We have a chance at a framework tender from the national post. Their maintenance arm wants about 1,200 small pneumatic rodless slide cylinders a year, to replace worn ones that shift tray diverters sideways in the sorting halls. The body bolts to the machine and a carriage runs along it, horizontally. They need 100 mm of stroke with 5 kg on the carriage at up to 500 mm/s, and 140 N of useful push at 5 bar with 30% of the thrust kept in hand. Air is filtered, 2 to 7 bar, with a proof test at 10.5. Expect ten strokes a minute over two shifts, paper dust everywhere and up to 60 °C inside the covers. Fitters must be able to trim each end position by at least 2 mm and change worn parts with hand tools. If a jam wrenches the carriage, nothing may break, and it must recover without being opened.

It has to drop into the existing machines. The frame takes four M5 screws on a 193 x 64 mm rectangle. The diverter bolts to the opposite side of the slide with four M4 on 36 x 64 mm and two 4 mm dowels 64 mm apart, all centred on the carriage. Hoses use M5 fittings to ISO 16030. Their stock position switches slide into a T-slot 6.5 mm wide inside with a 4.5 mm mouth. Without fittings, stay inside 230 x 95 mm and 35 mm from frame to diverter, and under 800 g.

Price carries most of the marks, so aim for a factory cost of 120 euros. We have CNC turning and milling and an assembly room. Around us are the usual foundries, sheet metal shops, moulders, extruders, stampers, platers and grinders, plus the catalogue houses for seals, bearings, magnets and pneumatics.

The designer's answer:

**Push, height and what carries the load**

The 140 N of useful push with 30% in hand means 200 N at 0.5 MPa, so I need 400 mm² of piston. At 0.7 MPa that piston pushes 280 N, and everything behind it must take that.

Two ways of joining a piston to an outside carriage are worth weighing. A slotted barrel with a sealing band gives a solid link, but the band lies open to paper dust, and a wrenched carriage loads the link directly. A closed tube with magnets inside and out has no slot, and an overload along the stroke simply pulls the magnets apart. I take the magnets.

One tube would need a 22.6 mm bore. With 0.5 mm walls it is 23.6 mm outside. About 4 mm a side for gap and magnets makes 31.6, and 2 mm of carriage on each side makes 35.6 mm, which is over the 35 allowed. Two 16 mm bores give 2 x 201 = 402 mm², or 201 N at 0.5 MPa and 281 N at 0.7, and the carriage is only 29 mm high.

Two tubes also stop the carriage from turning, so they can be the guide. A ball rail would run with less play, but it adds a bought rail, a block and ground seats, and the cost aim rules it out. The tubes are 304 stainless, 17 mm outside, 38 mm apart, and non-magnetic as the coupling requires. They span 160 mm between the plates. With 49 N at mid-span they sag 49 x 160³ / (48 x 193,000 x 1,766) = 0.01 mm. Hoop stress at proof is 1.05 x 8 / 0.5 = 17 MPa.

**Fitting 100 mm of stroke between fixed screws**

The frame screws are 193 mm apart. With 5.5 mm outside each, the plates measure 204 mm overall. That length holds 100 of stroke, a 53.5 mm carriage, two 22 mm plates and 3.25 mm at each end for the stop to give. Plates thinner than that would crowd the tube seat, air passage and stop.

**The coupling**

Each stack has three 4 mm ring magnets between four 1.5 mm soft steel yokes, 18 mm in all, with like poles facing. The outer stack is reversed against the inner one. I estimate about 200 N a tube and rate the pair at 332 N, against 281 N of thrust. This needs a pull test, also at 60 °C. When the stacks slip, like poles pass each other and try to demagnetise the rings, and heat makes that worse, so I specify N45H and not plain N45.

Split acetal wear rings keep the yokes off the tube wall, with 0.2 mm of running play inside and outside. After the other fits are used up, at least 0.1 mm remains between yoke and tube.

At the end of stroke a piston in line with the carriage has 2 mm left to its cap, or 5 mm with the stop set 3 mm in. I estimate that the stacks pull back into line from 5.9 mm apart, so pushing the carriage to its stop should couple it again. Rubber buffers catch a loose piston. With the stops flush, at full speed and 0.7 MPa, they also meet the caps, as the piston runs 1.1 mm ahead and the pad squeezes 2.0. That blow must be worked out.

**Landing 5 kg at 500 mm/s**

Payload and carriage bring ½ x 5.32 x 0.5² = 0.67 J, with 281 N still pushing. A bought M12 shock absorber stands some 30 mm out of each plate. The 230 mm limit leaves 13, and two absorbers would eat into the cost. So each stop is a polyurethane column inside the plate, 12.6 mm across and 11.25 long, on an M12 x 1 bolt.

With a modulus near 60 MPa the column's stiffness is 60 x 118 / 11.25 = 630 N/mm. It squeezes about 2.0 mm and peaks near 1.25 kN. I size the load path for 1,350 N, since urethane stiffens as it squeezes. The 1.3 cm³ of urethane takes about 1.2 J, or 0.9 J/cm³, where I allow 1.3. A steel ferrule faces the striker.

The bolt sets from flush to 3 mm in with a 5 mm key, and a brass-tipped screw locks it. Set right in, it still has more than four turns in the plate.

If the blow returns through the tubes, each carries 675 N over 25.9 mm², which is 26 MPa. Even a 0.5 mm pitch thread would take 0.3 mm of the 0.5 mm wall, so I don't screw the tube to its cap. I roll its end into a groove in the cap instead. I expect that joint to hold over 2.5 kN, to be tested.

**Air and switches**

One M5 port in the side of each plate opens into a 4.2 mm passage that crosses both tube chambers. Hollow screws draw the tube caps into the plates and pass the air into the tubes. At full speed the swept flow is 402 x 500 = 201,000 mm³/s, about 15 m/s in the passage. The end ports and one top port are plugged spares.

The switch rail runs along the side away from the hoses, so the switch leads leave on their own side. A small magnet in an acetal holder on the carriage works the switches. Between holder and carriage lies a 0.6 mm soft steel plate, because the coupling magnets would otherwise leak field into the slot.

**What 1,200 a year pays for**

The carriage and rail are 6063 extrusions, because their sections repeat along the length and a die is cheap. The carriage's bores are then finished from its milled load face. A pocket between the bores takes out about 19 g.

The end plates have bores and threads on every side. A casting would still need all that machining, so I mill them from 6061 bar. Caps, piston ends and holders are turned.

Yokes run to 19,200 a year and are stamped. Wear rings, wipers and pads are moulded, and the rings are split so that they spring into place and need no fine moulded diameter. The shield has two holes and is laser cut without a die.

**Building it and opening it**

Pistons are stacked in a non-magnetic jig and go into the tubes with their caps. The ends are rolled and the cartridge is leak tested. In the carriage, a shoulder stops the far holder, and the near retaining ring clamps the magnets against it. The cartridges are pushed through until the pistons couple. Then come plates, hollow screws, plugs and rail.

The caps are no larger than the tube, so with both plates and the caps' outer O-rings off, a worn cartridge draws out through the carriage. Its piston lets go at about 200 N. A pin spanner, a two-prong key and hexagon keys do the work. A stop screws out inwards between the tubes for a new pad, with the carriage at mid-stroke.

**Against the brief**

- Stroke: met, 100 mm pad to pad. Each pad gives about 0.4 mm more under full thrust.
- Push: met by calculation, 201 N at 5 bar for 140 N of work. Friction has to come out of the 61 N in hand, and is to be measured. At 2 bar, 80 N must still move the carriage.
- Payload and speed: the tubes carry the resting load with 0.01 mm of sag. At a landing a tall load can bend them past yield, which stays open until the post gives its centre of mass. The speed and the landing are to be tested, above all on warm pads, which squeeze further into the 3.25 mm.
- Proof at 10.5 bar: met by calculation for the tube wall, joints to be tested. Pressure on one side would push with 422 N and uncouple the carriage at its stop, so the test pressurises both ports together.
- Size: met, 207.6 x 85.5 mm over the plugs and rail, 31 mm high.
- Mass: met, with a budget of 640 g. My count piece by piece comes nearer 680 g, still under 800.
- End trim: met, 3 mm at each end, inwards from the full stroke.
- Frame, diverter, hose and switch interfaces: met in size, M5 on 193 x 64 mm, M4 on 36 x 64, 4 mm dowels 64 apart, M5 ports and a 6.5 mm slot with a 4.5 mm mouth. Whether the stock switches respond to this magnet is to be tested.
- Overload and recovery: to be tested, including at 60 °C. A sideways or twisting wrench loads the tubes instead, so its size must be asked of the post and their bending worked out.
- Dust and duty: to be tested. Each tube passes a wiper and a greased felt at both ends of the carriage.
- Hand-tool service: met, though a tube and its piston are changed as one cartridge.
- Cost: not costed. Parts and assembly must be priced before tendering. Tubes as guides, urethane stops, extrusions and the laser-cut shield serve it.

The weak spot is guidance. The 0.2 mm of play over 34 mm of wear rings lets the carriage rock by about 0.3°. A tall load also adds to the wear ring pressure at each landing. With its centre of mass on the load face that is 1,350 x 20.5 / 26 / 2 = 530 N a ring, or 4 MPa. With it 30 mm further out, the same sum gives 1,300 N and 10 MPa. Each tube then bends at 34,000 x 117 / 160 / 104 = 240 MPa, above the yield of annealed 304, so the diverter's centre of mass has to be agreed. Nothing holds the carriage once the air is off, so the slide must stay horizontal.

design.py (build123d, millimetres) builds the pieces and their assembly, and ends with product, the parts list, where each made piece names the folder of its shop programs. Its other words: bodies: what moves as one, the first standing still; joins: how the copies of a body hold; joints: a tree, each at 0 in the pose drawn; after: joints that move first; holds_by: the pair that keeps a setting, or hand, or load; stops: copies that meet at the end of a range; cables: drawn only; order: each copy with the way it comes from, and how far; show: about six seconds of the product at work; stands: false if it is held, hung or bolted down; mounted: what a wall, door or bench holds; comes_out: pulls right out; carries: the load of its use; yearly: how many are made in a year; spec: the ratings, loads, sizes and flows of such a product; drives: what moves each axis; tools: tool points with their payload. Part 1 of 2:

FILE: design.py
"""Twin-piston magnetically coupled rodless slide, 16 mm bore, 100 mm stroke, lying on its load face."""
import math

from build123d import *


# Layout: x along the tubes, y = 0 between them, z = 0 on the slider's load face
STROKE = 100
LENGTH = 204  # stroke, slider and plates, and 3.25 at each end for the stop pad to give
AXIS_Z = 14.5
TUBE_PITCH = 38
SLIDER_X = -30
STOP_RISE = 6  # stops and strikers above the tubes' axes
EDGE = 0.3  # broken edges and lead-ins
CORNER_R = 0.8  # edges of plates and slider along x
FINE_EDGE = 0.1  # edges of thin walls, and holes under a gasket
DRILL_POINT = 118

# Threads: diameter, pitch
M2, M3, M4, M5 = (2, 0.4), (3, 0.5), (4, 0.7), (5, 0.8)
M10, M12, M26 = (10, 1), (12, 1), (26, 1)

# Tube
BORE, TUBE_D = 16, 17
MOUTH_D, MOUTH_ANGLE = 16.6, 20  # lead-in, wider than the seals and felt that pass it
CRIMP_L, CRIMP_DEPTH, CRIMP_ANGLE = 3.2, 0.7, 60  # rolled behind the cap's square shoulder; it holds over 2.5 kN a tube
MOUTH_L = (MOUTH_D - BORE) / 2 / math.tan(math.radians(MOUTH_ANGLE))

# Static O-rings, by their bores; each groove's root has that diameter
CORD, GLAND_W = 1, 1.3
TUBE_ORING, PLATE_ORING, HEAD_ORING = 14.5, 15.5, 17

# End plates; each *_AT is a distance from the outer face
PLATE_T = 22
PLATE_RAIL_SIDE, PLATE_PORT_SIDE = 39.5, 37
PLATE_ABOVE, PLATE_BELOW = 16.5, 13
REBATE_W, REBATE_DEPTH = 4.3, 0.2
RECESS_D, RECESS_DEPTH = 18.5, 4.9
CHAMBER_D = 12
SEAT_D, SEAT_AT = TUBE_D + 0.04, 14
KEY_L, KEY_W, KEY_DEPTH, KEY_R = 14.8, 12.6, 2.3, 3.5  # pocket in the seat's floor for the cap's tongue
STRIKER_ROOM_D, STRIKER_ROOM_DEPTH = 14, 13  # the stop pad stands and bulges in it
MOUNT_SPAN, MOUNT_AT = 64, 5.5  # mounting face: four M5 on 193 x 64
MOUNT_THREAD = 10
MOUNT_CBORE_D, MOUNT_CBORE_DEPTH = 8, 5  # for ISO 4762 M4 heads
PASSAGE_AT, PASSAGE_DROP, PASSAGE_THREAD = 11, 4.5, 6.5  # side ports M5 x 0.8 (ISO 16030)
PORT_THREAD, PORT_DEPTH = 5.2, 6.4  # top port M5 x 0.8 (ISO 16030), its depth
PORT_FEED_D, PORT_FEED_AT = 1.8, 6.6
LOCK_AT = 5.5
RAIL_SCREW_AT = 13.5
RAIL_THREAD, RAIL_DRILL = 7, 8.5

# Tube cap, from the face that seats in the plate
CAP_L, COLLAR_L = 13, 3
TONGUE_D, TONGUE_AF, TONGUE_L = KEY_L - 0.3, KEY_W - 0.2, KEY_DEPTH - 0.3  # holds the cap against 6 N m while its screw is turned
COLLAR_D, SPIGOT_D = TUBE_D - 0.02, BORE - 0.04
COLLAR_GLAND_Z, SPIGOT_GLAND_Z = 0.9, 8.5
SEAL_LEAD = 0.8
TUBE_L = LENGTH - 2 * (SEAT_AT + COLLAR_L)

# Fixing screw, from under its head; tightened to 3 N m, with low-strength threadlocker
HEAD_D, HEAD_T = RECESS_D - 0.2, 3.4
PIN_D, PIN_CIRCLE = 2.7, 11  # for a face spanner with 2.5 mm pins
PIN_DEPTH = 2.3
NECK_D, NECK_L, SHANK_L = 8.6, 8.6, 19.9
BANJO_D = 3
END_PORT_THREAD = 7.7  # end port M5 x 0.8 (ISO 16030)

# Port plug and its gasket
PLUG_AF, PLUG_HEAD = 7, 2.8
PLUG_L = 7
PLUG_SLOT_W, PLUG_SLOT_DEPTH = 1, 1.2  # with a round floor
GASKET_D, GASKET_T, GASKET_SQUEEZE = 7.8, 0.6, 0.1
M5_RELIEF_D, M5_RELIEF_W = 3.9, 1.3
HEXAGON_LAND = 0.2  # a head's flat face is this much under its flats
PASSAGE_PLUG_L = 5
TOP_PLUG_SUNK = 1
TOP_PLUG_L = 3

# Slider
SLIDER_L, SLIDER_W, SLIDER_H = 53.5, 72, 29
MOUTH_LEAD = 0.3
SLIDER_BORE, RING_THREAD = 25, 5.5
SHOULDER_D, SHOULDER_AT, SHOULDER_W = 24, 9, 2  # from the far end; the far holder stops on it and places the stack
SKIM = 0.4  # milled off the extrusion for the load face
DOWEL_D, DOWEL_DEPTH, DOWEL_PILOT, DOWEL_DRILL = 4, 5, 3.8, 6  # load face: two H7 holes for ISO 2338 pins
LOAD_SPAN_X, LOAD_SPAN_Y, LOAD_THREAD, LOAD_DRILL = 36, 64, 6, 7.3  # load face: four M4
POCKET_L, POCKET_W, POCKET_DEPTH, POCKET_R = 44, 10, 16, 3.5  # cuts the moving mass
STRIKER_AF, STRIKER_HEAD = 11, 4
STRIKER_L, STRIKER_THREAD, STRIKER_DRILL = 8, 9.3, 11

# Stop bolt, from its socket end
STOP_SUNK, SOCKET_AF = 0.2, 5  # for an ISO 2936 key
SOCKET_DEPTH, SOCKET_DRILL = 4, 5
# The pad is a column of polyurethane, 50 Shore D, that stands on the bolt's end and is held by its foot.
# Its nose is moulded into a steel ferrule, which spreads the striker's blow over the column.
PAD_TIP_D, FERRULE_D = 8.5, 11
FERRULE_T, FERRULE_HOLE = 1, 7.8
PAD_D, PAD_TAPER = 12.6, 0.2
PAD_CORE_D, PAD_ROOF, PAD_CORE_R = 3, 3, 1  # cored from the foot for an even wall
PAD_SEAT_D, PAD_FOOT, PAD_TIGHT = 7.8, 2.4, 0.2
BARB_D, BARB_L, BARB_LEAD = 8.4, 1.1, 0.5  # the pad's barb
BARB_GROOVE_D, BARB_GROOVE_W = BARB_D + 0.1, 1.3
PAD_AT = (LENGTH - STROKE - SLIDER_L) / 2 - STRIKER_HEAD
STOP_L = PLATE_T - STRIKER_ROOM_DEPTH - STOP_SUNK
PAD_T = PAD_AT - STOP_SUNK - STOP_L + PAD_FOOT
STOP_CHAMFER, SOCKET_LEAD, KEY_PLAY = 0.6, 0.5, 0.05
PAD_HEEL_D = M12[0] - 2 * STOP_CHAMFER
PAD_WIDEST_Z = PAD_FOOT - PAD_T + (PAD_D - PAD_HEEL_D) / 2
STOP_OUT = STOP_CHAMFER + EDGE  # until the pad's heel meets the thread's mouth
LOCK_SCREW_L, LOCK_TIP_D, LOCK_TIP_L = 10, 2.5, 1.2  # set screw with a brass tip

# Magnet stacks: SN NS SN inside, from the felt to the seal, and reversed outside. They hold 200 N a piston (166 N rated),
# and pull back into line from 5.9 apart
MAGNETS, MAGNET_T, YOKE_T = 3, 4, 1.5
MAGNET_GRADE = "N45H"  # keeps its strength when an overload uncouples the slider in air of up to 60 C
INNER_MAGNET_D, INNER_YOKE_D, INNER_HOLE = 15.3, 15.4, 5
OUTER_D, OUTER_MAGNET_HOLE, OUTER_YOKE_HOLE = SLIDER_BORE - 0.15, 17.8, 17.7
POLE_PITCH = MAGNET_T + YOKE_T
STACK_L = MAGNETS * POLE_PITCH + YOKE_T

# Retaining ring
RING_HOLE, RING_SUNK = 19, 0.8
RING_T = 3.2  # a ring nut, whose two full turns carry 1 kN at 10 MPa; the near one clamps the stack on the shoulder
RING_SLOT_W, RING_SLOT_DEPTH = 1.5, 1  # for a two-prong key

# Wear ring holder and what it holds, from the stack outward
HOLDER_D = SLIDER_BORE - 0.04
HOLDER_L = (SLIDER_L - STACK_L) / 2 - RING_SUNK - RING_T
RUNNING_PLAY = 0.2
BUSH_D, BUSH_HOLE, BUSH_L = 19.4, TUBE_D + RUNNING_PLAY, 8
WEAR_RING_GAP, WEAR_RING_FLOAT = 1, 0.1  # the split, and the play at each end
HOLDER_NOSE_D, HOLDER_STEP_Z = SHOULDER_D - 0.1, (SLIDER_L - STACK_L) / 2 - SHOULDER_AT
HOLDER_HOLE, WIPER_SEAT_D = 17.8, 22.2
WAIST_D, WAIST_Z, WAIST_W = 21.4, 1.5, 5
FELT_T, FELT_SQUEEZE = 2, 0.4
WIPER_T, WIPER_L, WIPER_HOLE, WIPER_NECK = 2, 4.9, 17.3, RING_HOLE - 0.5  # the neck stands free, so that the lip can open
WIPER_LIP_D, WIPER_LIP_L, WIPER_LIP_T = TUBE_D - 0.4, 1.5, 0.7
WIPER_Z = HOLDER_L - WIPER_T
FELT_Z = WIPER_Z - FELT_T

# Piston shaft and piston end, from the stack outward; tightened to 0.6 N m. With the striker touching its pad the piston
# has 2 left to the cap (5 with the stop set right in), and runs 1.1 ahead of the slider at 0.7 MPa
SHAFT_D, SHAFT_PILOT, SHAFT_STUD = 4.9, 1.5, 6.5
M4_RELIEF_D, M4_RELIEF_W = 3, 1.3
PISTON_D, PISTON_END_L = 15.5, 11
SEAL_ROOT, SEAL_SEAT_W, PISTON_FELT_T = 11.5, 1.7, 1.5
GREASE_Z, GREASE_DEPTH = 3.5, 0.6
GREASE_VEE = [(PISTON_D, GREASE_Z - GREASE_DEPTH), (PISTON_D - 2 * GREASE_DEPTH, GREASE_Z), (PISTON_D, GREASE_Z + GREASE_DEPTH)]
BAND_Z, BAND_W, BAND_ROOT, BAND_D = 4.8, 5, 13.6, BORE - RUNNING_PLAY
NOSE_NECK_D, NOSE_NECK_L, NOSE_D, NOSE_L = 8, 1.1, 9.2, 2
PILOT_D, PILOT_DEPTH, END_THREAD, END_DRILL = 5, 2, 9.1, 10.3
DRIVE_W, DRIVE_DEPTH = 1.7, 1.5  # slot for an ISO 2380 blade, 1.6 x 8
BUFFER_D, BUFFER_T, BUFFER_R, BUFFER_HOLE = 14, 3, 0.7, NOSE_NECK_D - 0.3
SEAL_BEAD, SEAL_WAIST, SEAL_SQUEEZE, SEAL_STRETCH = 1.4, 1, 0.2, 0.05  # 16.5 across on its seat

# Switch rail, from the lower edge of the face that lies on the plates
RAIL_L, RAIL_W, RAIL_H, RAIL_Z = LENGTH - 2.5, 9, 13, 14.5
FOOT_H, RAIL_STANDOFF, RAIL_WALL, RAIL_LIP, RAIL_R = 5.2, 2.8, 1.3, 1, 0.4
SLOT_H, SLOT_OPENING = 6.5, 4.5
NOTCH_W, NOTCH_FLOOR = 7.5, 4.5
RAIL_HOLE_D, RAIL_HOLE_Z, RAIL_SCREW_L = 3.2, 2.5, 10
RAIL_SCREW_X = LENGTH / 2 - RAIL_SCREW_AT

# Shield plate: soft steel on the slider's rail side, which keeps the stacks' field from the switches
SHIELD_L, SHIELD_H, SHIELD_T, SHIELD_R = SLIDER_L - 2 * EDGE, SLIDER_H - 2, 0.6, 0.5

# Magnet holder, from the slider's far end
CARRIER_L, CARRIER_H, CARRIER_Z = 24.5, 7, 23.7
CARRIER_BLOCK_L, CARRIER_BLOCK_T, CARRIER_TAB_T = 9, 4, 1.6
CARRIER_SCREWS, CARRIER_HOLE_D, CARRIER_SCREW_L = (12, 19.5), 2.3, 6
CARRIER_THREAD, CARRIER_DRILL = 4.6, 5.6
SENSOR_D, SENSOR_L, SENSOR_PLAY = 3, 5, 0.2  # its poles lie along the stroke, as the switches need
CARRIER_R, DRAFT = 0.5, 1
SHIELD_HOLES = [(x - SLIDER_L / 2, CARRIER_Z - SLIDER_H / 2) for x in CARRIER_SCREWS]

TUBES_Y = (-TUBE_PITCH / 2, TUBE_PITCH / 2)
UP = (Align.CENTER, Align.CENTER, Align.MIN)
DOWN = (Align.CENTER, Align.CENTER, Align.MAX)


def core(thread):
    """The tap drill."""
    return thread[0] - thread[1]


def half_section(*points):
    """A sketch to revolve about z, from (diameter, z) points."""
    with BuildSketch(Plane.XZ, mode=Mode.PRIVATE) as section:
        Polygon(*[(d / 2, z) for d, z in points], align=None)
    return section.sketch


def groove(root, z, width):
    """The section of an outside groove."""
    return half_section((root, z), (2 * root, z), (2 * root, z + width), (root, z + width))


def hole_section(steps, lead=EDGE, point=False):
    """The half section of a hole down from z = 0, with a lead-in; steps: (diameter, depth)."""
    points, top = [(0, 0), (steps[0][0] + 2 * lead, 0)], lead
    for d, depth in steps:
        points += [(d, -top), (d, -depth)]
        top = depth
    tip = steps[-1][0] / 2 / math.tan(math.radians(DRILL_POINT / 2)) if point else 0
    return half_section(*dict.fromkeys(points), (0, -top - tip))


def holes(places, way, steps, lead=EDGE, point=False):
    """Cutters for stepped holes that start at these places, in a face that looks that way."""
    with BuildPart(mode=Mode.PRIVATE) as cutter:
        revolve(hole_section(steps, lead, point), Axis.Z)
    return [Plane(origin=p, z_dir=way).location * cutter.part for p in places]


def plain_ring(outside, inside, thickness):
    with BuildPart() as ring:
        with BuildSketch():
            Circle(outside / 2)
            Circle(inside / 2, mode=Mode.SUBTRACT)
        extrude(amount=thickness)
    return ring.part


# Frame

def end_plate(top_port):
    """The origin lies between the tubes on the outer face, which looks toward +x."""
    top, under = (0, 0, 1), (0, 0, -1)
    outer, inner = (1, 0, 0), (-1, 0, 0)
    with BuildPart() as plate:
        with BuildSketch(Plane.YZ):
            with Locations((-PLATE_RAIL_SIDE, -PLATE_BELOW)):
                RectangleRounded(PLATE_RAIL_SIDE + PLATE_PORT_SIDE, PLATE_ABOVE + PLATE_BELOW, CORNER_R, align=Align.MIN)
        extrude(amount=-PLATE_T)
        ends = plate.faces().sort_by(Axis.X)
        chamfer(ends[0].edges() + ends[-1].edges(), EDGE)
        with Locations((0, -PLATE_RAIL_SIDE, PLATE_ABOVE - REBATE_DEPTH)):
            Box(PLATE_T, REBATE_W, REBATE_DEPTH, align=(Align.MAX, Align.MIN, Align.MIN), mode=Mode.SUBTRACT)
        # Recesses for the fixing screws, air chambers, and seats for the tubes
        add(holes([(0, y, 0) for y in TUBES_Y], outer, [(RECESS_D, RECESS_DEPTH), (CHAMBER_D, PLATE_T)]), mode=Mode.SUBTRACT)
        add(holes([(-PLATE_T, y, 0) for y in TUBES_Y], inner, [(SEAT_D, PLATE_T - SEAT_AT)]), mode=Mode.SUBTRACT)
        with BuildSketch(Plane.YZ.offset(-SEAT_AT)):
            with Locations(*[(y, 0) for y in TUBES_Y]):
                RectangleRounded(KEY_L, KEY_W, KEY_R)
        extrude(amount=KEY_DEPTH, mode=Mode.SUBTRACT)
        # Stop bolt's thread, and room for the pad and the striker
        add(holes([(0, 0, STOP_RISE)], outer, [(M12[0], PLATE_T)]), mode=Mode.SUBTRACT)
        add(holes([(-PLATE_T, 0, STOP_RISE)], inner, [(STRIKER_ROOM_D, STRIKER_ROOM_DEPTH)]), mode=Mode.SUBTRACT)
        add(holes([(STRIKER_ROOM_DEPTH - PLATE_T, 0, STOP_RISE)], inner, [(M12[0], M12[1])]), mode=Mode.SUBTRACT)
        # Mounting holes
        sides = (-MOUNT_SPAN / 2, MOUNT_SPAN / 2)
        add(holes([(-MOUNT_AT, y, PLATE_ABOVE) for y in sides], top, [(M5[0], MOUNT_THREAD), (core(M5), PLATE_ABOVE + PLATE_BELOW)]), mode=Mode.SUBTRACT)
        add(holes([(-MOUNT_AT, y, -PLATE_BELOW) for y in sides], under, [(MOUNT_CBORE_D, MOUNT_CBORE_DEPTH)]), mode=Mode.SUBTRACT)
        # Cross passage through both chambers, tapped at both mouths
        for side, reach in ((-1, PLATE_RAIL_SIDE), (1, PLATE_PORT_SIDE)):
            add(holes([(-PASSAGE_AT, side * reach, -PASSAGE_DROP)], (0, side, 0), [(M5[0], PASSAGE_THREAD), (core(M5), reach)]), mode=Mode.SUBTRACT)
        # Lock screw of the stop
        add(holes([(-LOCK_AT, 0, -PLATE_BELOW)], under, [(M4[0], PLATE_BELOW + STOP_RISE)]), mode=Mode.SUBTRACT)
        # Rail screw
        rail_screw = (-RAIL_SCREW_AT, -PLATE_RAIL_SIDE, RAIL_Z + RAIL_HOLE_Z - AXIS_Z)
        add(holes([rail_screw], (0, -1, 0), [(M3[0], RAIL_THREAD), (core(M3), RAIL_DRILL)], point=True), mode=Mode.SUBTRACT)
        if top_port:
            add(holes([(-MOUNT_AT, TUBES_Y[0], PLATE_ABOVE)], top, [(M5[0], PORT_THREAD), (core(M5), PORT_DEPTH)]), mode=Mode.SUBTRACT)
            with Locations((-PORT_FEED_AT, TUBES_Y[0], 0)):
                Cylinder(PORT_FEED_D / 2, PLATE_ABOVE, align=UP, mode=Mode.SUBTRACT)
    return plate.part


def make_end_plate_a():
    with BuildPart() as plate:
        add(mirror(end_plate(top_port=True), Plane.YZ, mode=Mode.PRIVATE))
    return plate.part


def make_end_plate_b():
    return end_plate(top_port=False)


def make_tube():
    """Both ends, with their lead-ins, are rolled down into the caps' grooves."""
    end, shoulder, down = TUBE_L / 2, TUBE_L / 2 - CRIMP_L, 2 * CRIMP_DEPTH
    flank = CRIMP_DEPTH / math.tan(math.radians(CRIMP_ANGLE))
    bend = (TUBE_D - BORE) / 2 * math.tan(math.radians(CRIMP_ANGLE / 2))
    half = [(BORE, shoulder), (BORE - down, shoulder + flank), (BORE - down, end - MOUTH_L), (MOUTH_D - down, end),
            (TUBE_D - down, end), (TUBE_D - down, shoulder + flank + bend), (TUBE_D, shoulder + bend)]
    with BuildPart() as tube:
        revolve(half_section(*half, *[(d, -z) for d, z in reversed(half)]), Axis.Z)
    return tube.part


def make_tube_cap():
    """The flats of its tongue key it in the plate."""
    with BuildPart() as cap:
        with BuildSketch():
            Circle(TONGUE_D / 2)
            Rectangle(2 * TONGUE_D, TONGUE_AF, mode=Mode.INTERSECT)
        extrude(amount=-TONGUE_L)
        chamfer(cap.faces().sort_by(Axis.Z)[0].edges(), EDGE)
        revolve(half_section((0, 0), (COLLAR_D - 2 * EDGE, 0), (COLLAR_D, EDGE), (COLLAR_D, COLLAR_L), (SPIGOT_D, COLLAR_L),
                             (SPIGOT_D, CAP_L - SEAL_LEAD), (SPIGOT_D - 2 * EDGE, CAP_L), (0, CAP_L)), Axis.Z)
        add(holes([(0, 0, -TONGUE_L)], (0, 0, -1), [(M10[0], TONGUE_L + CAP_L)]), mode=Mode.SUBTRACT)
        revolve(groove(SPIGOT_D - 2 * CRIMP_DEPTH, COLLAR_L, CRIMP_L), Axis.Z, mode=Mode.SUBTRACT)
        revolve(groove(PLATE_ORING, COLLAR_GLAND_Z, GLAND_W), Axis.Z, mode=Mode.SUBTRACT)
        revolve(groove(TUBE_ORING, SPIGOT_GLAND_Z, GLAND_W), Axis.Z, mode=Mode.SUBTRACT)
    return cap.part


def make_fixing_screw():
    """A banjo screw: it draws the cap into the plate, and leads the air into the tube."""
    lead = (M10[0] - NECK_D) / 2
    with BuildPart() as screw:
        revolve(half_section((0, HEAD_T), (HEAD_D - 2 * EDGE, HEAD_T), (HEAD_D, HEAD_T - EDGE), (HEAD_D, EDGE), (HEAD_D - 2 * EDGE, 0),
                             (NECK_D, 0), (NECK_D, -NECK_L), (M10[0], -NECK_L - lead), (M10[0], lead - SHANK_L),
                             (NECK_D, -SHANK_L), (0, -SHANK_L)), Axis.Z)
        revolve(groove(HEAD_ORING, (HEAD_T - GLAND_W) / 2, GLAND_W), Axis.Z, mode=Mode.SUBTRACT)
        add(holes([(0, 0, HEAD_T)], (0, 0, 1), [(M5[0], END_PORT_THREAD), (core(M5), HEAD_T + SHANK_L)], lead=FINE_EDGE), mode=Mode.SUBTRACT)
        add(holes([(way * PIN_CIRCLE / 2, 0, HEAD_T) for way in (-1, 1)], (0, 0, 1), [(PIN_D, PIN_DEPTH)], lead=0), mode=Mode.SUBTRACT)
        with Locations((0, 0, RECESS_DEPTH - PASSAGE_AT)):
            Cylinder(BANJO_D / 2, HEAD_D, rotation=(90, 0, 0), mode=Mode.SUBTRACT)
    return screw.part


def hexagon_screw(flats, head, length):
    """An M5 screw from hexagon bar, with its corners chamfered at 30 degrees."""
    corners, lead = flats / math.cos(math.radians(30)), (M5[0] - M5_RELIEF_D) / 2
    with BuildPart() as screw:
        with BuildSketch():
            RegularPolygon(flats / 2, 6, major_radius=False)
        extrude(amount=head)
        face = flats - HEXAGON_LAND
        drop = (corners + 1 - face) / 2 * math.tan(math.radians(30))
        revolve(half_section((face, head), (corners + 1, head - drop), (corners + 1, head)), Axis.Z, mode=Mode.SUBTRACT)
        revolve(half_section((0, 0), (M5_RELIEF_D, 0), (M5_RELIEF_D, -M5_RELIEF_W), (M5[0], -M5_RELIEF_W),
                             (M5[0], lead - length), (M5_RELIEF_D, -length), (0, -length)), Axis.Z)
    return screw.part


def make_port_plug():
    with BuildPart() as plug:
        add(hexagon_screw(PLUG_AF, PLUG_HEAD, PLUG_L))
        with BuildSketch(Plane.YZ):
            with Locations((0, PLUG_HEAD)):
                SlotOverall(2 * PLUG_SLOT_DEPTH, PLUG_SLOT_W, rotation=90)
        extrude(amount=PLUG_AF, both=True, mode=Mode.SUBTRACT)
    return plug.part


def make_stop_bolt():
    with BuildPart() as bolt:
        Cylinder(M12[0] / 2, STOP_L, align=DOWN)
        chamfer(bolt.edges().filter_by(GeomType.CIRCLE), STOP_CHAMFER)
        add(holes([(0, 0, 0)], (0, 0, 1), [(SOCKET_AF, SOCKET_DRILL)], lead=SOCKET_LEAD), mode=Mode.SUBTRACT)
        with BuildSketch():
            RegularPolygon((SOCKET_AF + KEY_PLAY) / 2, 6, major_radius=False)
        extrude(amount=-SOCKET_DEPTH, mode=Mode.SUBTRACT)
        add(holes([(0, 0, -STOP_L)], (0, 0, -1), [(PAD_SEAT_D, PAD_FOOT - BARB_GROOVE_W), (BARB_GROOVE_D, PAD_FOOT)]), mode=Mode.SUBTRACT)
    return bolt.part


def make_pad_ferrule():
    """z = 0 faces the striker; the bore widens that way, so the pad's nose locks the ferrule on."""
    with BuildPart() as ferrule:
        revolve(half_section((FERRULE_HOLE, -FERRULE_T), (FERRULE_D, -FERRULE_T), (FERRULE_D, -FINE_EDGE), (FERRULE_D - 2 * FINE_EDGE, 0),
                             (PAD_TIP_D, 0), (FERRULE_HOLE, EDGE - FERRULE_T)), Axis.Z)
    return ferrule.part


def make_stop_pad():
    """z = 0 faces the striker."""
    foot, top, heel = PAD_SEAT_D + PAD_TIGHT, PAD_D - PAD_TAPER, PAD_FOOT - PAD_T
    with BuildPart() as pad:
        # Column and nose
        revolve(half_section((0, heel), (PAD_HEEL_D, heel), (PAD_D, PAD_WIDEST_Z), (top, -FERRULE_T - (top - FERRULE_D) / 2), (FERRULE_D, -FERRULE_T),
                             (FERRULE_HOLE, -FERRULE_T), (FERRULE_HOLE, EDGE - FERRULE_T), (PAD_TIP_D, 0), (0, 0)), Axis.Z)
        # Barbed foot
        revolve(half_section((0, -PAD_T), (BARB_D - 2 * BARB_LEAD, -PAD_T), (BARB_D, BARB_LEAD - PAD_T), (BARB_D, BARB_L - PAD_T),
                             (foot, BARB_L - PAD_T), (foot, heel), (0, heel)), Axis.Z)
        # Core hole
        revolve(half_section((0, -PAD_T), (PAD_CORE_D, -PAD_T), (PAD_CORE_D - PAD_TAPER, -PAD_ROOF), (0, -PAD_ROOF)), Axis.Z, mode=Mode.SUBTRACT)
        fillet(pad.edges(Select.LAST).sort_by(Axis.Z)[-1], PAD_CORE_R)
    return pad.part


def rail_outline():
    """The extruded section as (y, z) corners: a foot, and a T-slot that stands off to clear the magnet holder."""
    back, front = -RAIL_STANDOFF - RAIL_WALL, -RAIL_W
    roof, lip = FOOT_H + SLOT_H, (SLOT_H - SLOT_OPENING) / 2
    return [(0, 0), (0, FOOT_H), (-RAIL_STANDOFF, FOOT_H), (-RAIL_STANDOFF, RAIL_H), (front, RAIL_H),
            (front, roof - lip), (front + RAIL_LIP, roof - lip), (front + RAIL_LIP, roof), (back, roof), (back, FOOT_H),
            (front + RAIL_LIP, FOOT_H), (front + RAIL_LIP, FOOT_H + lip), (front, FOOT_H + lip), (front, 0)]


def rail_section():
    with BuildSketch(mode=Mode.PRIVATE) as section:
        Polygon(*rail_outline(), align=None)
        fillet(section.vertices(), RAIL_R)
    return section.sketch


def make_switch_rail():
    with BuildPart() as rail:
        extrude(Plane.YZ * rail_section(), amount=RAIL_L / 2, both=True)
        with Locations(*[(way * RAIL_SCREW_X, -NOTCH_FLOOR, 0) for way in (-1, 1)]):
            Box(NOTCH_W, RAIL_W, FOOT_H + SLOT_H / 2, align=(Align.CENTER, Align.MAX, Align.MIN), mode=Mode.SUBTRACT)
            with Locations((0, 0, RAIL_HOLE_Z)):
                Cylinder(RAIL_HOLE_D / 2, 2 * RAIL_W, rotation=(90, 0, 0), mode=Mode.SUBTRACT)
    return rail.part


# Slider

def make_slider():
    """The origin lies between the bores, at mid-length."""
    with BuildPart() as slider:
        with BuildSketch(Plane.YZ):
            with Locations((0, (SLIDER_H - SKIM) / 2 - AXIS_Z)):
                RectangleRounded(SLIDER_W, SLIDER_H + SKIM, CORNER_R)
        extrude(amount=SLIDER_L / 2, both=True)
        split(bisect_by=Plane.XY.offset(-AXIS_Z))
        ends = slider.faces().sort_by(Axis.X)
        chamfer(ends[0].edges() + ends[-1].edges(), EDGE)
        for way, depth in ((-1, SHOULDER_AT - SHOULDER_W), (1, SLIDER_L - SHOULDER_AT)):
            x, face = way * SLIDER_L / 2, (way, 0, 0)
            bore = [(M26[0], RING_THREAD), (SLIDER_BORE, depth), (SHOULDER_D, depth + SHOULDER_W)]
            add(holes([(x, y, 0) for y in TUBES_Y], face, bore, lead=MOUTH_LEAD), mode=Mode.SUBTRACT)
            add(holes([(x, 0, STOP_RISE)], face, [(M5[0], STRIKER_THREAD), (core(M5), STRIKER_DRILL)], point=True), mode=Mode.SUBTRACT)
        # Load face
        load = [(i * LOAD_SPAN_X / 2, j * LOAD_SPAN_Y / 2, -AXIS_Z) for i in (-1, 1) for j in (-1, 1)]
        add(holes(load, (0, 0, -1), [(M4[0], LOAD_THREAD), (core(M4), LOAD_DRILL)], point=True), mode=Mode.SUBTRACT)
        dowels = [(0, j * LOAD_SPAN_Y / 2, -AXIS_Z) for j in (-1, 1)]
        add(holes(dowels, (0, 0, -1), [(DOWEL_D, DOWEL_DEPTH), (DOWEL_PILOT, DOWEL_DRILL)], point=True), mode=Mode.SUBTRACT)
        with BuildSketch(Plane.XY.offset(-AXIS_Z)):
            RectangleRounded(POCKET_L, POCKET_W, POCKET_R)
        extrude(amount=POCKET_DEPTH, mode=Mode.SUBTRACT)
        # Screws of the magnet holder and the shield plate
        side = [(x - SLIDER_L / 2, -SLIDER_W / 2, CARRIER_Z - AXIS_Z) for x in CARRIER_SCREWS]
        add(holes(side, (0, -1, 0), [(M2[0], CARRIER_THREAD), (core(M2), CARRIER_DRILL)], lead=FINE_EDGE, point=True), mode=Mode.SUBTRACT)
    return slider.part


def make_striker():
    return hexagon_screw(STRIKER_AF, STRIKER_HEAD, STRIKER_L)


def make_retaining_ring():
    with BuildPart() as ring:
        add(plain_ring(M26[0], RING_HOLE, RING_T))
        chamfer(ring.edges().filter_by(GeomType.CIRCLE).group_by(SortBy.RADIUS)[-1], M26[1] / 2)
        with Locations((0, 0, RING_T)):
            Box(2 * M26[0], RING_SLOT_W, RING_SLOT_DEPTH, align=DOWN, mode=Mode.SUBTRACT)
    return ring.part


def make_wear_ring_holder():
    with BuildPart() as holder:
        revolve(half_section((BUSH_D + 2 * EDGE, 0), (HOLDER_D - 2 * EDGE, 0), (HOLDER_D, EDGE), (HOLDER_D, HOLDER_STEP_Z),
                             (HOLDER_NOSE_D, HOLDER_STEP_Z), (HOLDER_NOSE_D, HOLDER_L - FINE_EDGE), (HOLDER_NOSE_D - 2 * FINE_EDGE, HOLDER_L),
                             (WIPER_SEAT_D + 2 * EDGE, HOLDER_L), (WIPER_SEAT_D, HOLDER_L - EDGE), (WIPER_SEAT_D, FELT_Z),
                             (HOLDER_HOLE, FELT_Z), (HOLDER_HOLE, BUSH_L), (BUSH_D, BUSH_L), (BUSH_D, EDGE)), Axis.Z)
        revolve(groove(WAIST_D, WAIST_Z, WAIST_W), Axis.Z, mode=Mode.SUBTRACT)
    return holder.part


def wear_ring(outside, inside, seat):
    """A split band, which springs onto its seat, so that only its wall sets the running play."""
    with BuildPart() as band:
        add(plain_ring(outside, inside, seat - 2 * WEAR_RING_FLOAT))
        chamfer(band.edges().filter_by(GeomType.CIRCLE).group_by(Axis.Z)[-1], EDGE)
        Box(outside, WEAR_RING_GAP, seat, align=(Align.MIN, Align.CENTER, Align.MIN), mode=Mode.SUBTRACT)
    return band.part


def make_slider_wear_ring():
    return wear_ring(BUSH_D, BUSH_HOLE, BUSH_L)


def make_slider_felt():
    return plain_ring(WIPER_SEAT_D, TUBE_D - 2 * FELT_SQUEEZE, FELT_T)


def make_wiper():
    with BuildPart() as wiper:
        revolve(half_section((WIPER_HOLE, 0), (WIPER_SEAT_D, 0), (WIPER_SEAT_D, WIPER_T), (WIPER_NECK, WIPER_T),
                             (WIPER_NECK, WIPER_L - WIPER_LIP_L / 2), (WIPER_LIP_D + 2 * WIPER_LIP_T, WIPER_L), (WIPER_LIP_D, WIPER_L),
                             (WIPER_LIP_D, WIPER_L - EDGE), (WIPER_HOLE, WIPER_L - WIPER_LIP_L)), Axis.Z)
    return wiper.part


def make_outer_yoke():
    return plain_ring(OUTER_D, OUTER_YOKE_HOLE, YOKE_T)


def make_shield_plate():
    """The origin lies in the middle of the slider's side."""
    with BuildPart() as shield:
        with BuildSketch():
            RectangleRounded(SHIELD_L, SHIELD_H, SHIELD_R)
            with Locations(*SHIELD_HOLES):
                Circle(CARRIER_HOLE_D / 2, mode=Mode.SUBTRACT)
        extrude(amount=SHIELD_T)
    return shield.part


def make_magnet_holder():
    """z = 0 lies on the shield plate; the sensing magnet is shut in under the block."""
    with BuildPart() as holder:
        for length, thickness in ((CARRIER_L, CARRIER_TAB_T), (CARRIER_BLOCK_L, CARRIER_BLOCK_T)):
            with BuildSketch():
                RectangleRounded(length, CARRIER_H, CARRIER_R, align=(Align.MIN, Align.CENTER))
            extrude(amount=thickness, taper=DRAFT)
        with Locations((CARRIER_BLOCK_L / 2, 0)):
            Box(SENSOR_L + SENSOR_PLAY, SENSOR_D + SENSOR_PLAY, SENSOR_D + SENSOR_PLAY, align=UP, mode=Mode.SUBTRACT)
        with Locations(*[(x, 0) for x in CARRIER_SCREWS]):
            Hole(CARRIER_HOLE_D / 2)
    return holder.part


# Pistons

def make_piston_shaft():
    shoulder, lead = STACK_L / 2 + SHAFT_PILOT, (M4[0] - M4_RELIEF_D) / 2
    tip = shoulder + SHAFT_STUD
    with BuildPart() as shaft:
        revolve(half_section((0, 0), (SHAFT_D, 0), (SHAFT_D, shoulder - EDGE), (SHAFT_D - 2 * EDGE, shoulder), (M4_RELIEF_D, shoulder),
                             (M4_RELIEF_D, shoulder + M4_RELIEF_W), (M4[0], shoulder + M4_RELIEF_W), (M4[0], tip - lead),
                             (M4_RELIEF_D, tip), (0, tip)), Axis.Z)
        mirror(about=Plane.XY)
    return shaft.part


def make_piston_end():
    """Its thread is blind, so no air passes along the shaft."""
    nose, tip = PISTON_END_L + NOSE_NECK_L, PISTON_END_L + NOSE_L
    with BuildPart() as end:
        revolve(half_section((0, 0), (SEAL_ROOT - 2 * EDGE, 0), (SEAL_ROOT, EDGE), (SEAL_ROOT, SEAL_SEAT_W), (PISTON_D, SEAL_SEAT_W),
                             (PISTON_D, PISTON_END_L - EDGE), (PISTON_D - 2 * EDGE, PISTON_END_L), (NOSE_NECK_D, PISTON_END_L),
                             (NOSE_NECK_D, nose), (NOSE_D, nose), (NOSE_D, tip - EDGE), (NOSE_D - 2 * EDGE, tip), (0, tip)), Axis.Z)
        revolve(groove(BAND_ROOT, BAND_Z, BAND_W), Axis.Z, mode=Mode.SUBTRACT)
        revolve(half_section(*GREASE_VEE), Axis.Z, mode=Mode.SUBTRACT)
        add(holes([(0, 0, 0)], (0, 0, -1), [(PILOT_D, PILOT_DEPTH), (M4[0], END_THREAD), (core(M4), END_DRILL)]), mode=Mode.SUBTRACT)
        with Locations((0, 0, tip)):
            Box(PISTON_D, DRIVE_W, DRIVE_DEPTH, align=DOWN, mode=Mode.SUBTRACT)
    return end.part


def make_piston_wear_ring():
    return wear_ring(BAND_D, BAND_ROOT, BAND_W)


def make_piston_seal():
    """A two-way seal: two beads with a grease groove in each side between them."""
    inner, outer = SEAL_ROOT / 2 - SEAL_STRETCH + SEAL_BEAD / 2, BORE / 2 + SEAL_SQUEEZE - SEAL_BEAD / 2
    with BuildPart() as seal:
        with BuildSketch(Plane.XZ):
            with Locations((inner, 0), (outer, 0)):
                Circle(SEAL_BEAD / 2)
            with Locations(((inner + outer) / 2, 0)):
                Rectangle(outer - inner, SEAL_WAIST)
        revolve(axis=Axis.Z)
    return seal.part


def make_piston_felt():
    return plain_ring(BORE + 2 * SEAL_SQUEEZE, SEAL_ROOT, PISTON_FELT_T)


def make_piston_buffer():
    with BuildPart() as buffer:
        revolve(half_section((BUFFER_HOLE, 0), (BUFFER_D, 0), (BUFFER_D, BUFFER_T), (NOSE_D + EDGE, BUFFER_T),
                             (NOSE_D + EDGE, NOSE_NECK_L), (BUFFER_HOLE, NOSE_NECK_L)), Axis.Z)
        fillet(buffer.faces().sort_by(Axis.Z)[-1].edges(), BUFFER_R)
    return buffer.part


def make_inner_yoke():
    return plain_ring(INNER_YOKE_D, INNER_HOLE, YOKE_T)


# Bought parts

def make_o_ring(bore):
    with BuildPart() as ring:
        Torus((bore + CORD) / 2, CORD / 2)
    return ring.part


def make_sensing_magnet():
    with BuildPart() as magnet:
        Cylinder(SENSOR_D / 2, SENSOR_L, align=UP)
    return magnet.part


def socket_screw(d, length, key, head_d=0, head=0):
    """ISO 4762 with a head, ISO 4026 without."""
    with BuildPart() as screw:
        Cylinder(d / 2, length, align=DOWN)
        chamfer(screw.edges().sort_by(Axis.Z)[0], 0.12 * d)
        if head:
            Cylinder(head_d / 2, head, align=UP)
            chamfer(screw.edges().sort_by(Axis.Z)[-1], 0.1 * d)
        with BuildSketch(Plane.XY.offset(head)):
            RegularPolygon(key / 2, 6, major_radius=False)
        extrude(amount=-min(0.5 * d, 0.4 * length), mode=Mode.SUBTRACT)
    return screw.part


def make_lock_screw():
    with BuildPart() as screw:
        add(socket_screw(M4[0], LOCK_SCREW_L, 2))
        with Locations((0, 0, -LOCK_SCREW_L)):
            Cylinder(LOCK_TIP_D / 2, LOCK_TIP_L, align=DOWN)
    return screw.part


def make_holder_screw():
    """ISO 7045 M2."""
    with BuildPart() as screw:
        Cylinder(2, 1.6, align=UP)
        fillet(screw.edges().sort_by(Axis.Z)[-1], 0.9)
        Cylinder(M2[0] / 2, CARRIER_SCREW_L, align=DOWN)
        with BuildSketch(Plane.XY.offset(1.6)):
            Rectangle(2.1, 0.5)
            Rectangle(0.5, 2.1)
        extrude(amount=-1, mode=Mode.SUBTRACT)
    return screw.part


# Places

def facing(origin, way, clock=0):
    """The piece's z points along way * x; its x is turned by clock from +y toward +z."""
    turn = math.radians(clock)
    return Plane(origin=origin, x_dir=(0, math.cos(turn), math.sin(turn)), z_dir=(way, 0, 0)).location


ENDS = (-1, 1)
CORNERS = [(y, way) for y in TUBES_Y for way in ENDS]


def in_plates(at, inward=False, clocks=(0, 0, 0, 0)):
    """Four places on the tubes' axes, this far in from the plates' outer faces."""
    return [facing((way * (LENGTH / 2 - at), y, AXIS_Z), -way if inward else way, clock) for (y, way), clock in zip(CORNERS, clocks)]


def from_stacks(z, ends=ENDS, clocks=(0, 0, 0, 0)):
    """Places on the tubes' axes, this far outward from the magnet stacks."""
    return [facing((SLIDER_X + way * (STACK_L / 2 + z), y, AXIS_Z), way, clock) for (y, way), clock in zip(CORNERS, clocks) if way in ends]


def in_stacks(first, count):
    return [facing((SLIDER_X - STACK_L / 2 + first + k * POLE_PITCH, y, AXIS_Z), 1) for y in TUBES_Y for k in range(count)]


def on_stop_line(x, centre=0, inward=False, clock=0):
    return [facing((centre + way * x, 0, AXIS_Z + STOP_RISE), -way if inward else way, clock) for way in ENDS]


def on_side(x, y, z):
    """The piece's z points away from the tubes."""
    return Location((x, y, z), (90 if y < 0 else -90, 0, 0))


def under_stops(drop):
    return [Location((way * (LENGTH / 2 - LOCK_AT), 0, AXIS_Z + STOP_RISE - M12[0] / 2 - drop), (180, 0, 0)) for way in ENDS]

if __name__ == "__main__":
    tube, cap, fixing_screw, plug = make_tube(), make_tube_cap(), make_fixing_screw(), make_port_plug()
    tube_ring, plate_ring, head_ring = (make_o_ring(d) for d in (TUBE_ORING, PLATE_ORING, HEAD_ORING))
    gasket = plain_ring(GASKET_D, M5[0], GASKET_T)
    stop_bolt, stop_pad, ferrule, lock_screw, striker = make_stop_bolt(), make_stop_pad(), make_pad_ferrule(), make_lock_screw(), make_striker()
    passage_plug, top_plug = socket_screw(M5[0], PASSAGE_PLUG_L, 2.5), socket_screw(M5[0], TOP_PLUG_L, 2.5)
    rail_screw, holder_screw = socket_screw(M3[0], RAIL_SCREW_L, 2.5, 5.5, 3), make_holder_screw()
    ring, holder, bush, slider_felt, wiper = make_retaining_ring(), make_wear_ring_holder(), make_slider_wear_ring(), make_slider_felt(), make_wiper()
    outer_yoke, outer_magnet = make_outer_yoke(), plain_ring(OUTER_D, OUTER_MAGNET_HOLE, MAGNET_T)
    inner_yoke, inner_magnet = make_inner_yoke(), plain_ring(INNER_MAGNET_D, INNER_HOLE, MAGNET_T)
    shaft, piston_end, band = make_piston_shaft(), make_piston_end(), make_piston_wear_ring()
    seal, piston_felt, buffer = make_piston_seal(), make_piston_felt(), make_piston_buffer()
    head_at, passage_x = RECESS_DEPTH - HEAD_T, LENGTH / 2 - PASSAGE_AT
    carrier_x, carrier_y = SLIDER_X - SLIDER_L / 2, -SLIDER_W / 2 - SHIELD_T
    assembly = Compound(children=[
        Location((-LENGTH / 2, 0, AXIS_Z)) * make_end_plate_a(),  # End plate A-1
        Location((LENGTH / 2, 0, AXIS_Z)) * make_end_plate_b(),  # End plate B-1
        *[facing((0, y, AXIS_Z), 1) * tube for y in TUBES_Y],  # Tube
        *[p * cap for p in in_plates(SEAT_AT, inward=True)],  # Tube cap
        *[p * tube_ring for p in in_plates(SEAT_AT + SPIGOT_GLAND_Z + GLAND_W / 2)],  # Tube O-ring
        *[p * plate_ring for p in in_plates(SEAT_AT + COLLAR_GLAND_Z + GLAND_W / 2)],  # Plate O-ring
        *[p * fixing_screw for p in in_plates(RECESS_DEPTH, clocks=(0, 160, 0, 60))],  # Fixing screw
        *[p * head_ring for p in in_plates(RECESS_DEPTH - HEAD_T / 2)],  # Head O-ring
        *[p * gasket for p in in_plates(head_at + GASKET_SQUEEZE / 2)],  # Plug gasket
        *[p * plug for p in in_plates(head_at - GASKET_T + GASKET_SQUEEZE, clocks=(0, -20, 0, -55))],  # Port plug
        *[on_side(way * passage_x, EDGE - PLATE_RAIL_SIDE, AXIS_Z - PASSAGE_DROP) * passage_plug for way in ENDS],  # Passage plug
        Location((MOUNT_AT - LENGTH / 2, TUBES_Y[0], AXIS_Z + PLATE_ABOVE - TOP_PLUG_SUNK)) * top_plug,  # Top plug-1
        *[p * stop_bolt for p in on_stop_line(LENGTH / 2 - STOP_SUNK)],  # Stop bolt
        *[p * stop_pad for p in on_stop_line(LENGTH / 2 - PAD_AT, inward=True)],  # Stop pad
        *[p * ferrule for p in on_stop_line(LENGTH / 2 - PAD_AT, inward=True)],  # Pad ferrule
        *[p * lock_screw for p in under_stops(LOCK_TIP_L + LOCK_SCREW_L)],  # Lock screw
        Location((0, -PLATE_RAIL_SIDE, RAIL_Z)) * make_switch_rail(),  # Switch rail-1
        *[on_side(way * RAIL_SCREW_X, -PLATE_RAIL_SIDE - NOTCH_FLOOR, RAIL_Z + RAIL_HOLE_Z) * rail_screw for way in ENDS],  # Rail screw
        Location((SLIDER_X, 0, AXIS_Z)) * make_slider(),  # Slider-1
        *[p * striker for p in on_stop_line(SLIDER_L / 2, SLIDER_X, clock=90)],  # Striker
        *[p * outer_yoke for p in in_stacks(0, MAGNETS + 1)],  # Outer yoke
        *[p * outer_magnet for p in in_stacks(YOKE_T, MAGNETS)],  # Outer magnet
        *[p * holder for p in from_stacks(0)],  # Wear ring holder
        *[p * bush for p in from_stacks(WEAR_RING_FLOAT)],  # Slider wear ring
        *[p * slider_felt for p in from_stacks(FELT_Z)],  # Slider felt
        *[p * wiper for p in from_stacks(WIPER_Z)],  # Wiper
        *[p * ring for p in from_stacks(HOLDER_L, clocks=(90, 85, 90, 105))],  # Retaining ring
        on_side(SLIDER_X, -SLIDER_W / 2, SLIDER_H / 2) * make_shield_plate(),  # Shield plate-1
        on_side(carrier_x, carrier_y, CARRIER_Z) * make_magnet_holder(),  # Magnet holder-1
        facing((carrier_x + (CARRIER_BLOCK_L - SENSOR_L) / 2, carrier_y - SENSOR_D / 2, CARRIER_Z), 1) * make_sensing_magnet(),  # Sensing magnet-1
        *[on_side(carrier_x + x, carrier_y - CARRIER_TAB_T, CARRIER_Z) * holder_screw for x in CARRIER_SCREWS],  # Holder screw
        *[facing((SLIDER_X, y, AXIS_Z), 1) * shaft for y in TUBES_Y],  # Piston shaft
        *[p * inner_yoke for p in in_stacks(0, MAGNETS + 1)],  # Inner yoke
        *[p * inner_magnet for p in in_stacks(YOKE_T, MAGNETS)],  # Inner magnet
        *[p * piston_end for p in from_stacks(0)],  # Piston end
        *[p * band for p in from_stacks(BAND_Z + WEAR_RING_FLOAT)],  # Piston wear ring
        *[p * seal for p in from_stacks(SEAL_SEAT_W / 2, ends=(1,))],  # Piston seal
        *[p * piston_felt for p in from_stacks(SEAL_SEAT_W - PISTON_FELT_T, ends=(-1,))],  # Piston felt
        *[p * buffer for p in from_stacks(PISTON_END_L)],  # Piston buffer
    ])


def copies(name, count):
    return [f"{name}-{k + 1}" for k in range(count)]


def made(name, material, finish, **more):
    return {name: {"folder": name.lower().replace(" ", "_"), "material": material, "finish": finish, **more}}


def thread(size, start, end, male=False):
    """Between two points, or two heights on the piece's axis."""
    start, end = ([0, 0, p] if isinstance(p, (int, float)) else list(p) for p in (start, end))
    return {"male": male, "d": size[0], "pitch": size[1], "from": start, "to": end}


def stop_thread(way):
    return [thread(M12, (0, 0, STOP_RISE), (-way * (PLATE_T - STRIKER_ROOM_DEPTH), 0, STOP_RISE))]


def ring_magnet(outside, hole):
    grams = round(math.pi / 4 * (outside ** 2 - hole ** 2) * MAGNET_T * 7.5e-3, 1)
    return {"bought": f"NdFeB {MAGNET_GRADE} ring magnet {outside:g} x {hole:g} x {MAGNET_T:g}, axial, nickel plated", "material": "neodymium", "finish": "nickel", "grams": grams}


def put(names, way, travel):
    return {"put": names if isinstance(names, list) else [names], "from": list(way), "travel": travel}


def stack_steps(kind, tube, travel):
    """Yokes and magnets in turn, like poles facing."""
    steps = [put(f"{kind} yoke-{tube * (MAGNETS + 1) + 1}", (1, 0, 0), travel)]
    for k in range(1, MAGNETS + 1):
        steps += [put(f"{kind} magnet-{tube * MAGNETS + k}", (1, 0, 0), travel), put(f"{kind} yoke-{tube * (MAGNETS + 1) + k + 1}", (1, 0, 0), travel)]
    return steps


def assembly_order():
    """Copies 1 and 3 of a set of four lie at the far end, 2 and 4 at the near end."""
    far, near, rail_side, above, below = (-1, 0, 0), (1, 0, 0), (0, -1, 0), (0, 0, 1), (0, 0, -1)
    steps = []
    for n, (y, way) in enumerate(CORNERS, 1):
        out, back, tube = (way, 0, 0), (-way, 0, 0), (n + 1) // 2
        steps += [
            {"group": f"piston end {n}", "steps": [{"put": [f"Piston end-{n}"]}, put(f"Piston wear ring-{n}", out, 12), put(f"Piston buffer-{n}", out, 6),
                                                   put(f"Piston {'seal' if way > 0 else 'felt'}-{tube}", back, 6)]},
            {"group": f"holder {n}", "steps": [{"put": [f"Wear ring holder-{n}"]}, put(f"Slider wear ring-{n}", back, 12),
                                               put(f"Slider felt-{n}", out, 8), put(f"Wiper-{n}", out, 8)]},
            {"group": f"cap {n}", "steps": [{"put": [f"Tube cap-{n}"]}, put(f"Tube O-ring-{n}", back, 8)]},
            {"group": f"fixing screw {n}", "steps": [{"put": [f"Fixing screw-{n}"]}, put(f"Head O-ring-{n}", out, 6)]},
            {"group": f"plug {n}", "steps": [{"put": [f"Port plug-{n}"]}, put(f"Plug gasket-{n}", back, 8)]}]
    for n, (way, plate) in enumerate(zip(ENDS, "AB"), 1):
        steps += [
            {"group": f"piston {n}", "steps": [{"put": [f"@piston end {2 * n - 1}"]}, put(f"Piston shaft-{n}", near, 15),
                                               *stack_steps("Inner", n - 1, 30), put(f"@piston end {2 * n}", near, 15)]},
            # Tube, piston and caps are rolled shut with both tongues in line, leak tested as one cartridge, and changed as one in service
            {"group": f"cartridge {n}", "steps": [{"put": [f"Tube-{n}"]}, put(f"@piston {n}", far, 90),
                                                  put(f"@cap {2 * n - 1}", far, 14), put(f"@cap {2 * n}", near, 14)]},
            {"group": f"pad {n}", "steps": [{"put": [f"Pad ferrule-{n}"]}, put(f"Stop pad-{n}", (way, 0, 0), 4)]},
            {"group": f"stop {n}", "steps": [{"put": [f"Stop bolt-{n}"]}, put(f"@pad {n}", (-way, 0, 0), 12)]},
            {"group": f"plate {plate}", "steps": [{"put": [f"End plate {plate}-1"]}, put(f"Passage plug-{n}", rail_side, 8),
                                                  *([put("Top plug-1", above, 8)] if plate == "A" else []),
                                                  put(f"@stop {n}", (-way, 0, 0), 25), put(f"Lock screw-{n}", below, 15)]}]
    steps += [{"group": "magnet holder", "steps": [{"put": ["Magnet holder-1"]}, put("Sensing magnet-1", (0, 1, 0), 5)]},
              {"put": ["Slider-1"]}]
    # The near ring is tightened against the shoulder; the far ring is then run up to its holder, and shuts the wiper in
    for tube in (0, 1):
        steps += [put(f"@holder {2 * tube + 1}", near, 60), *stack_steps("Outer", tube, 45),
                  put(f"@holder {2 * tube + 2}", near, 25), put(f"Retaining ring-{2 * tube + 2}", near, 8), put(f"Retaining ring-{2 * tube + 1}", far, 8)]
    steps += [put("Striker-1", far, 12), put("Striker-2", near, 12), put("Shield plate-1", rail_side, 10),
              put("@magnet holder", rail_side, 10), put(copies("Holder screw", 2), rail_side, 10),
              put("@cartridge 1", far, TUBE_L), put("@cartridge 2", far, TUBE_L),
              *[put(f"Plate O-ring-{n}", (way, 0, 0), 8) for n, (y, way) in enumerate(CORNERS, 1)]]
    for parts, travel in (("plate", 20), ("fixing screw", 28), ("plug", 10)):
        ways = zip("AB", ENDS) if parts == "plate" else [(n, way) for n, (y, way) in enumerate(CORNERS, 1)]
        steps += [put(f"@{parts} {n}", (way, 0, 0), travel) for n, way in ways]
    return steps + [put("Switch rail-1", rail_side, 15), put(copies("Rail screw", 2), rail_side, 15)]


ALUMINIUM, PROFILE, STEEL = "aluminium 6061-T6", "aluminium 6063-T6", "free-cutting steel 11SMnPb30"
MOVING = {"Slider": 1, "Striker": 2, "Outer yoke": 2 * MAGNETS + 2, "Outer magnet": 2 * MAGNETS, "Wear ring holder": 4, "Slider wear ring": 4,
          "Slider felt": 4, "Wiper": 4, "Retaining ring": 4, "Shield plate": 1, "Magnet holder": 1, "Sensing magnet": 1, "Holder screw": 2,
          "Piston shaft": 2, "Inner yoke": 2 * MAGNETS + 2, "Inner magnet": 2 * MAGNETS, "Piston end": 4, "Piston wear ring": 4,
          "Piston seal": 2, "Piston felt": 2, "Piston buffer": 4}
PISTON_AREA = 2 * math.pi / 4 * BORE ** 2
BACK, FORTH = -STROKE / 2 - SLIDER_X, STROKE / 2 - SLIDER_X
PAYLOAD_KG = 5
END_BLOW = 1350  # N on a stop, with that payload at full speed and pressure
STOPS = [(1, "far stop", -1), (2, "near stop", 1)]

product = {
    "name": "Twin-piston magnetic rodless slide cylinder, 16 mm bore, 100 mm stroke",
    "yearly": 1200,
    "pieces": {
        **made("End plate A", ALUMINIUM, "anodised aluminium", threads=stop_thread(-1)),
        **made("End plate B", ALUMINIUM, "anodised aluminium", threads=stop_thread(1)),
        **made("Tube", "stainless steel 304", "polished stainless steel", set=True),
        **made("Tube cap", ALUMINIUM, "aluminium", threads=[thread(M10, -TONGUE_L, CAP_L)]),
        **made("Fixing screw", ALUMINIUM, "anodised aluminium", threads=[thread(M10, -NECK_L, -SHANK_L, True), thread(M5, HEAD_T, HEAD_T - END_PORT_THREAD)]),
        **made("Port plug", STEEL, "nickel", threads=[thread(M5, -M5_RELIEF_W, -PLUG_L, True)]),
        **made("Stop bolt", STEEL, "nickel", threads=[thread(M12, 0, -STOP_L, True)]),
        **made("Stop pad", "TPU", "#4a3420 rubber"),
        **made("Pad ferrule", STEEL, "nickel"),
        **made("Switch rail", PROFILE, "anodised aluminium"),
        **made("Slider", PROFILE, "anodised aluminium", threads=[
            *[thread(M26, (way * SLIDER_L / 2, y, 0), (way * (SLIDER_L / 2 - RING_THREAD), y, 0)) for y, way in CORNERS],
            *[thread(M5, (way * SLIDER_L / 2, 0, STOP_RISE), (way * (SLIDER_L / 2 - STRIKER_THREAD), 0, STOP_RISE)) for way in ENDS]]),
        **made("Striker", STEEL, "nickel", threads=[thread(M5, -M5_RELIEF_W, -STRIKER_L, True)]),
        **made("Outer yoke", "steel DC01", "zinc steel"),
        **made("Wear ring holder", ALUMINIUM, "aluminium"),
        **made("Slider wear ring", "acetal (POM)", "#d8d4c8 plastic", flexible=True),
        **made("Slider felt", "felt", "#c8bc9c felt"),
        **made("Wiper", "TPU", "black rubber"),
        **made("Retaining ring", ALUMINIUM, "anodised aluminium", threads=[thread(M26, 0, RING_T, True)]),
        **made("Shield plate", "steel DC01", "blackened steel"),
        **made("Magnet holder", "acetal (POM)", "#f6f1e4 plastic"),
        **made("Piston shaft", "stainless steel 303", "stainless steel", threads=[
            thread(M4, way * (STACK_L / 2 + SHAFT_PILOT + M4_RELIEF_W), way * (STACK_L / 2 + SHAFT_PILOT + SHAFT_STUD), True) for way in ENDS]),
        **made("Inner yoke", "steel DC01", "zinc steel"),
        **made("Piston end", ALUMINIUM, "aluminium", threads=[thread(M4, PILOT_DEPTH, END_THREAD)]),
        **made("Piston wear ring", "acetal (POM)", "#d8d4c8 plastic", flexible=True),
        **made("Piston seal", "rubber NBR", "black rubber"),
        **made("Piston felt", "felt", "#c8bc9c felt"),
        **made("Piston buffer", "rubber NBR", "black rubber"),
        "Outer magnet": ring_magnet(OUTER_D, OUTER_MAGNET_HOLE),
        "Inner magnet": ring_magnet(INNER_MAGNET_D, INNER_HOLE),
        "Sensing magnet": {"bought": f"MAGNET {SENSOR_D}x{SENSOR_L}"},
        "Tube O-ring": {"bought": f"ORING {TUBE_ORING}x{CORD}", "material": "rubber NBR"},
        "Plate O-ring": {"bought": f"ORING {PLATE_ORING}x{CORD}", "material": "rubber NBR"},
        "Head O-ring": {"bought": f"ORING {HEAD_ORING}x{CORD}", "material": "rubber NBR"},
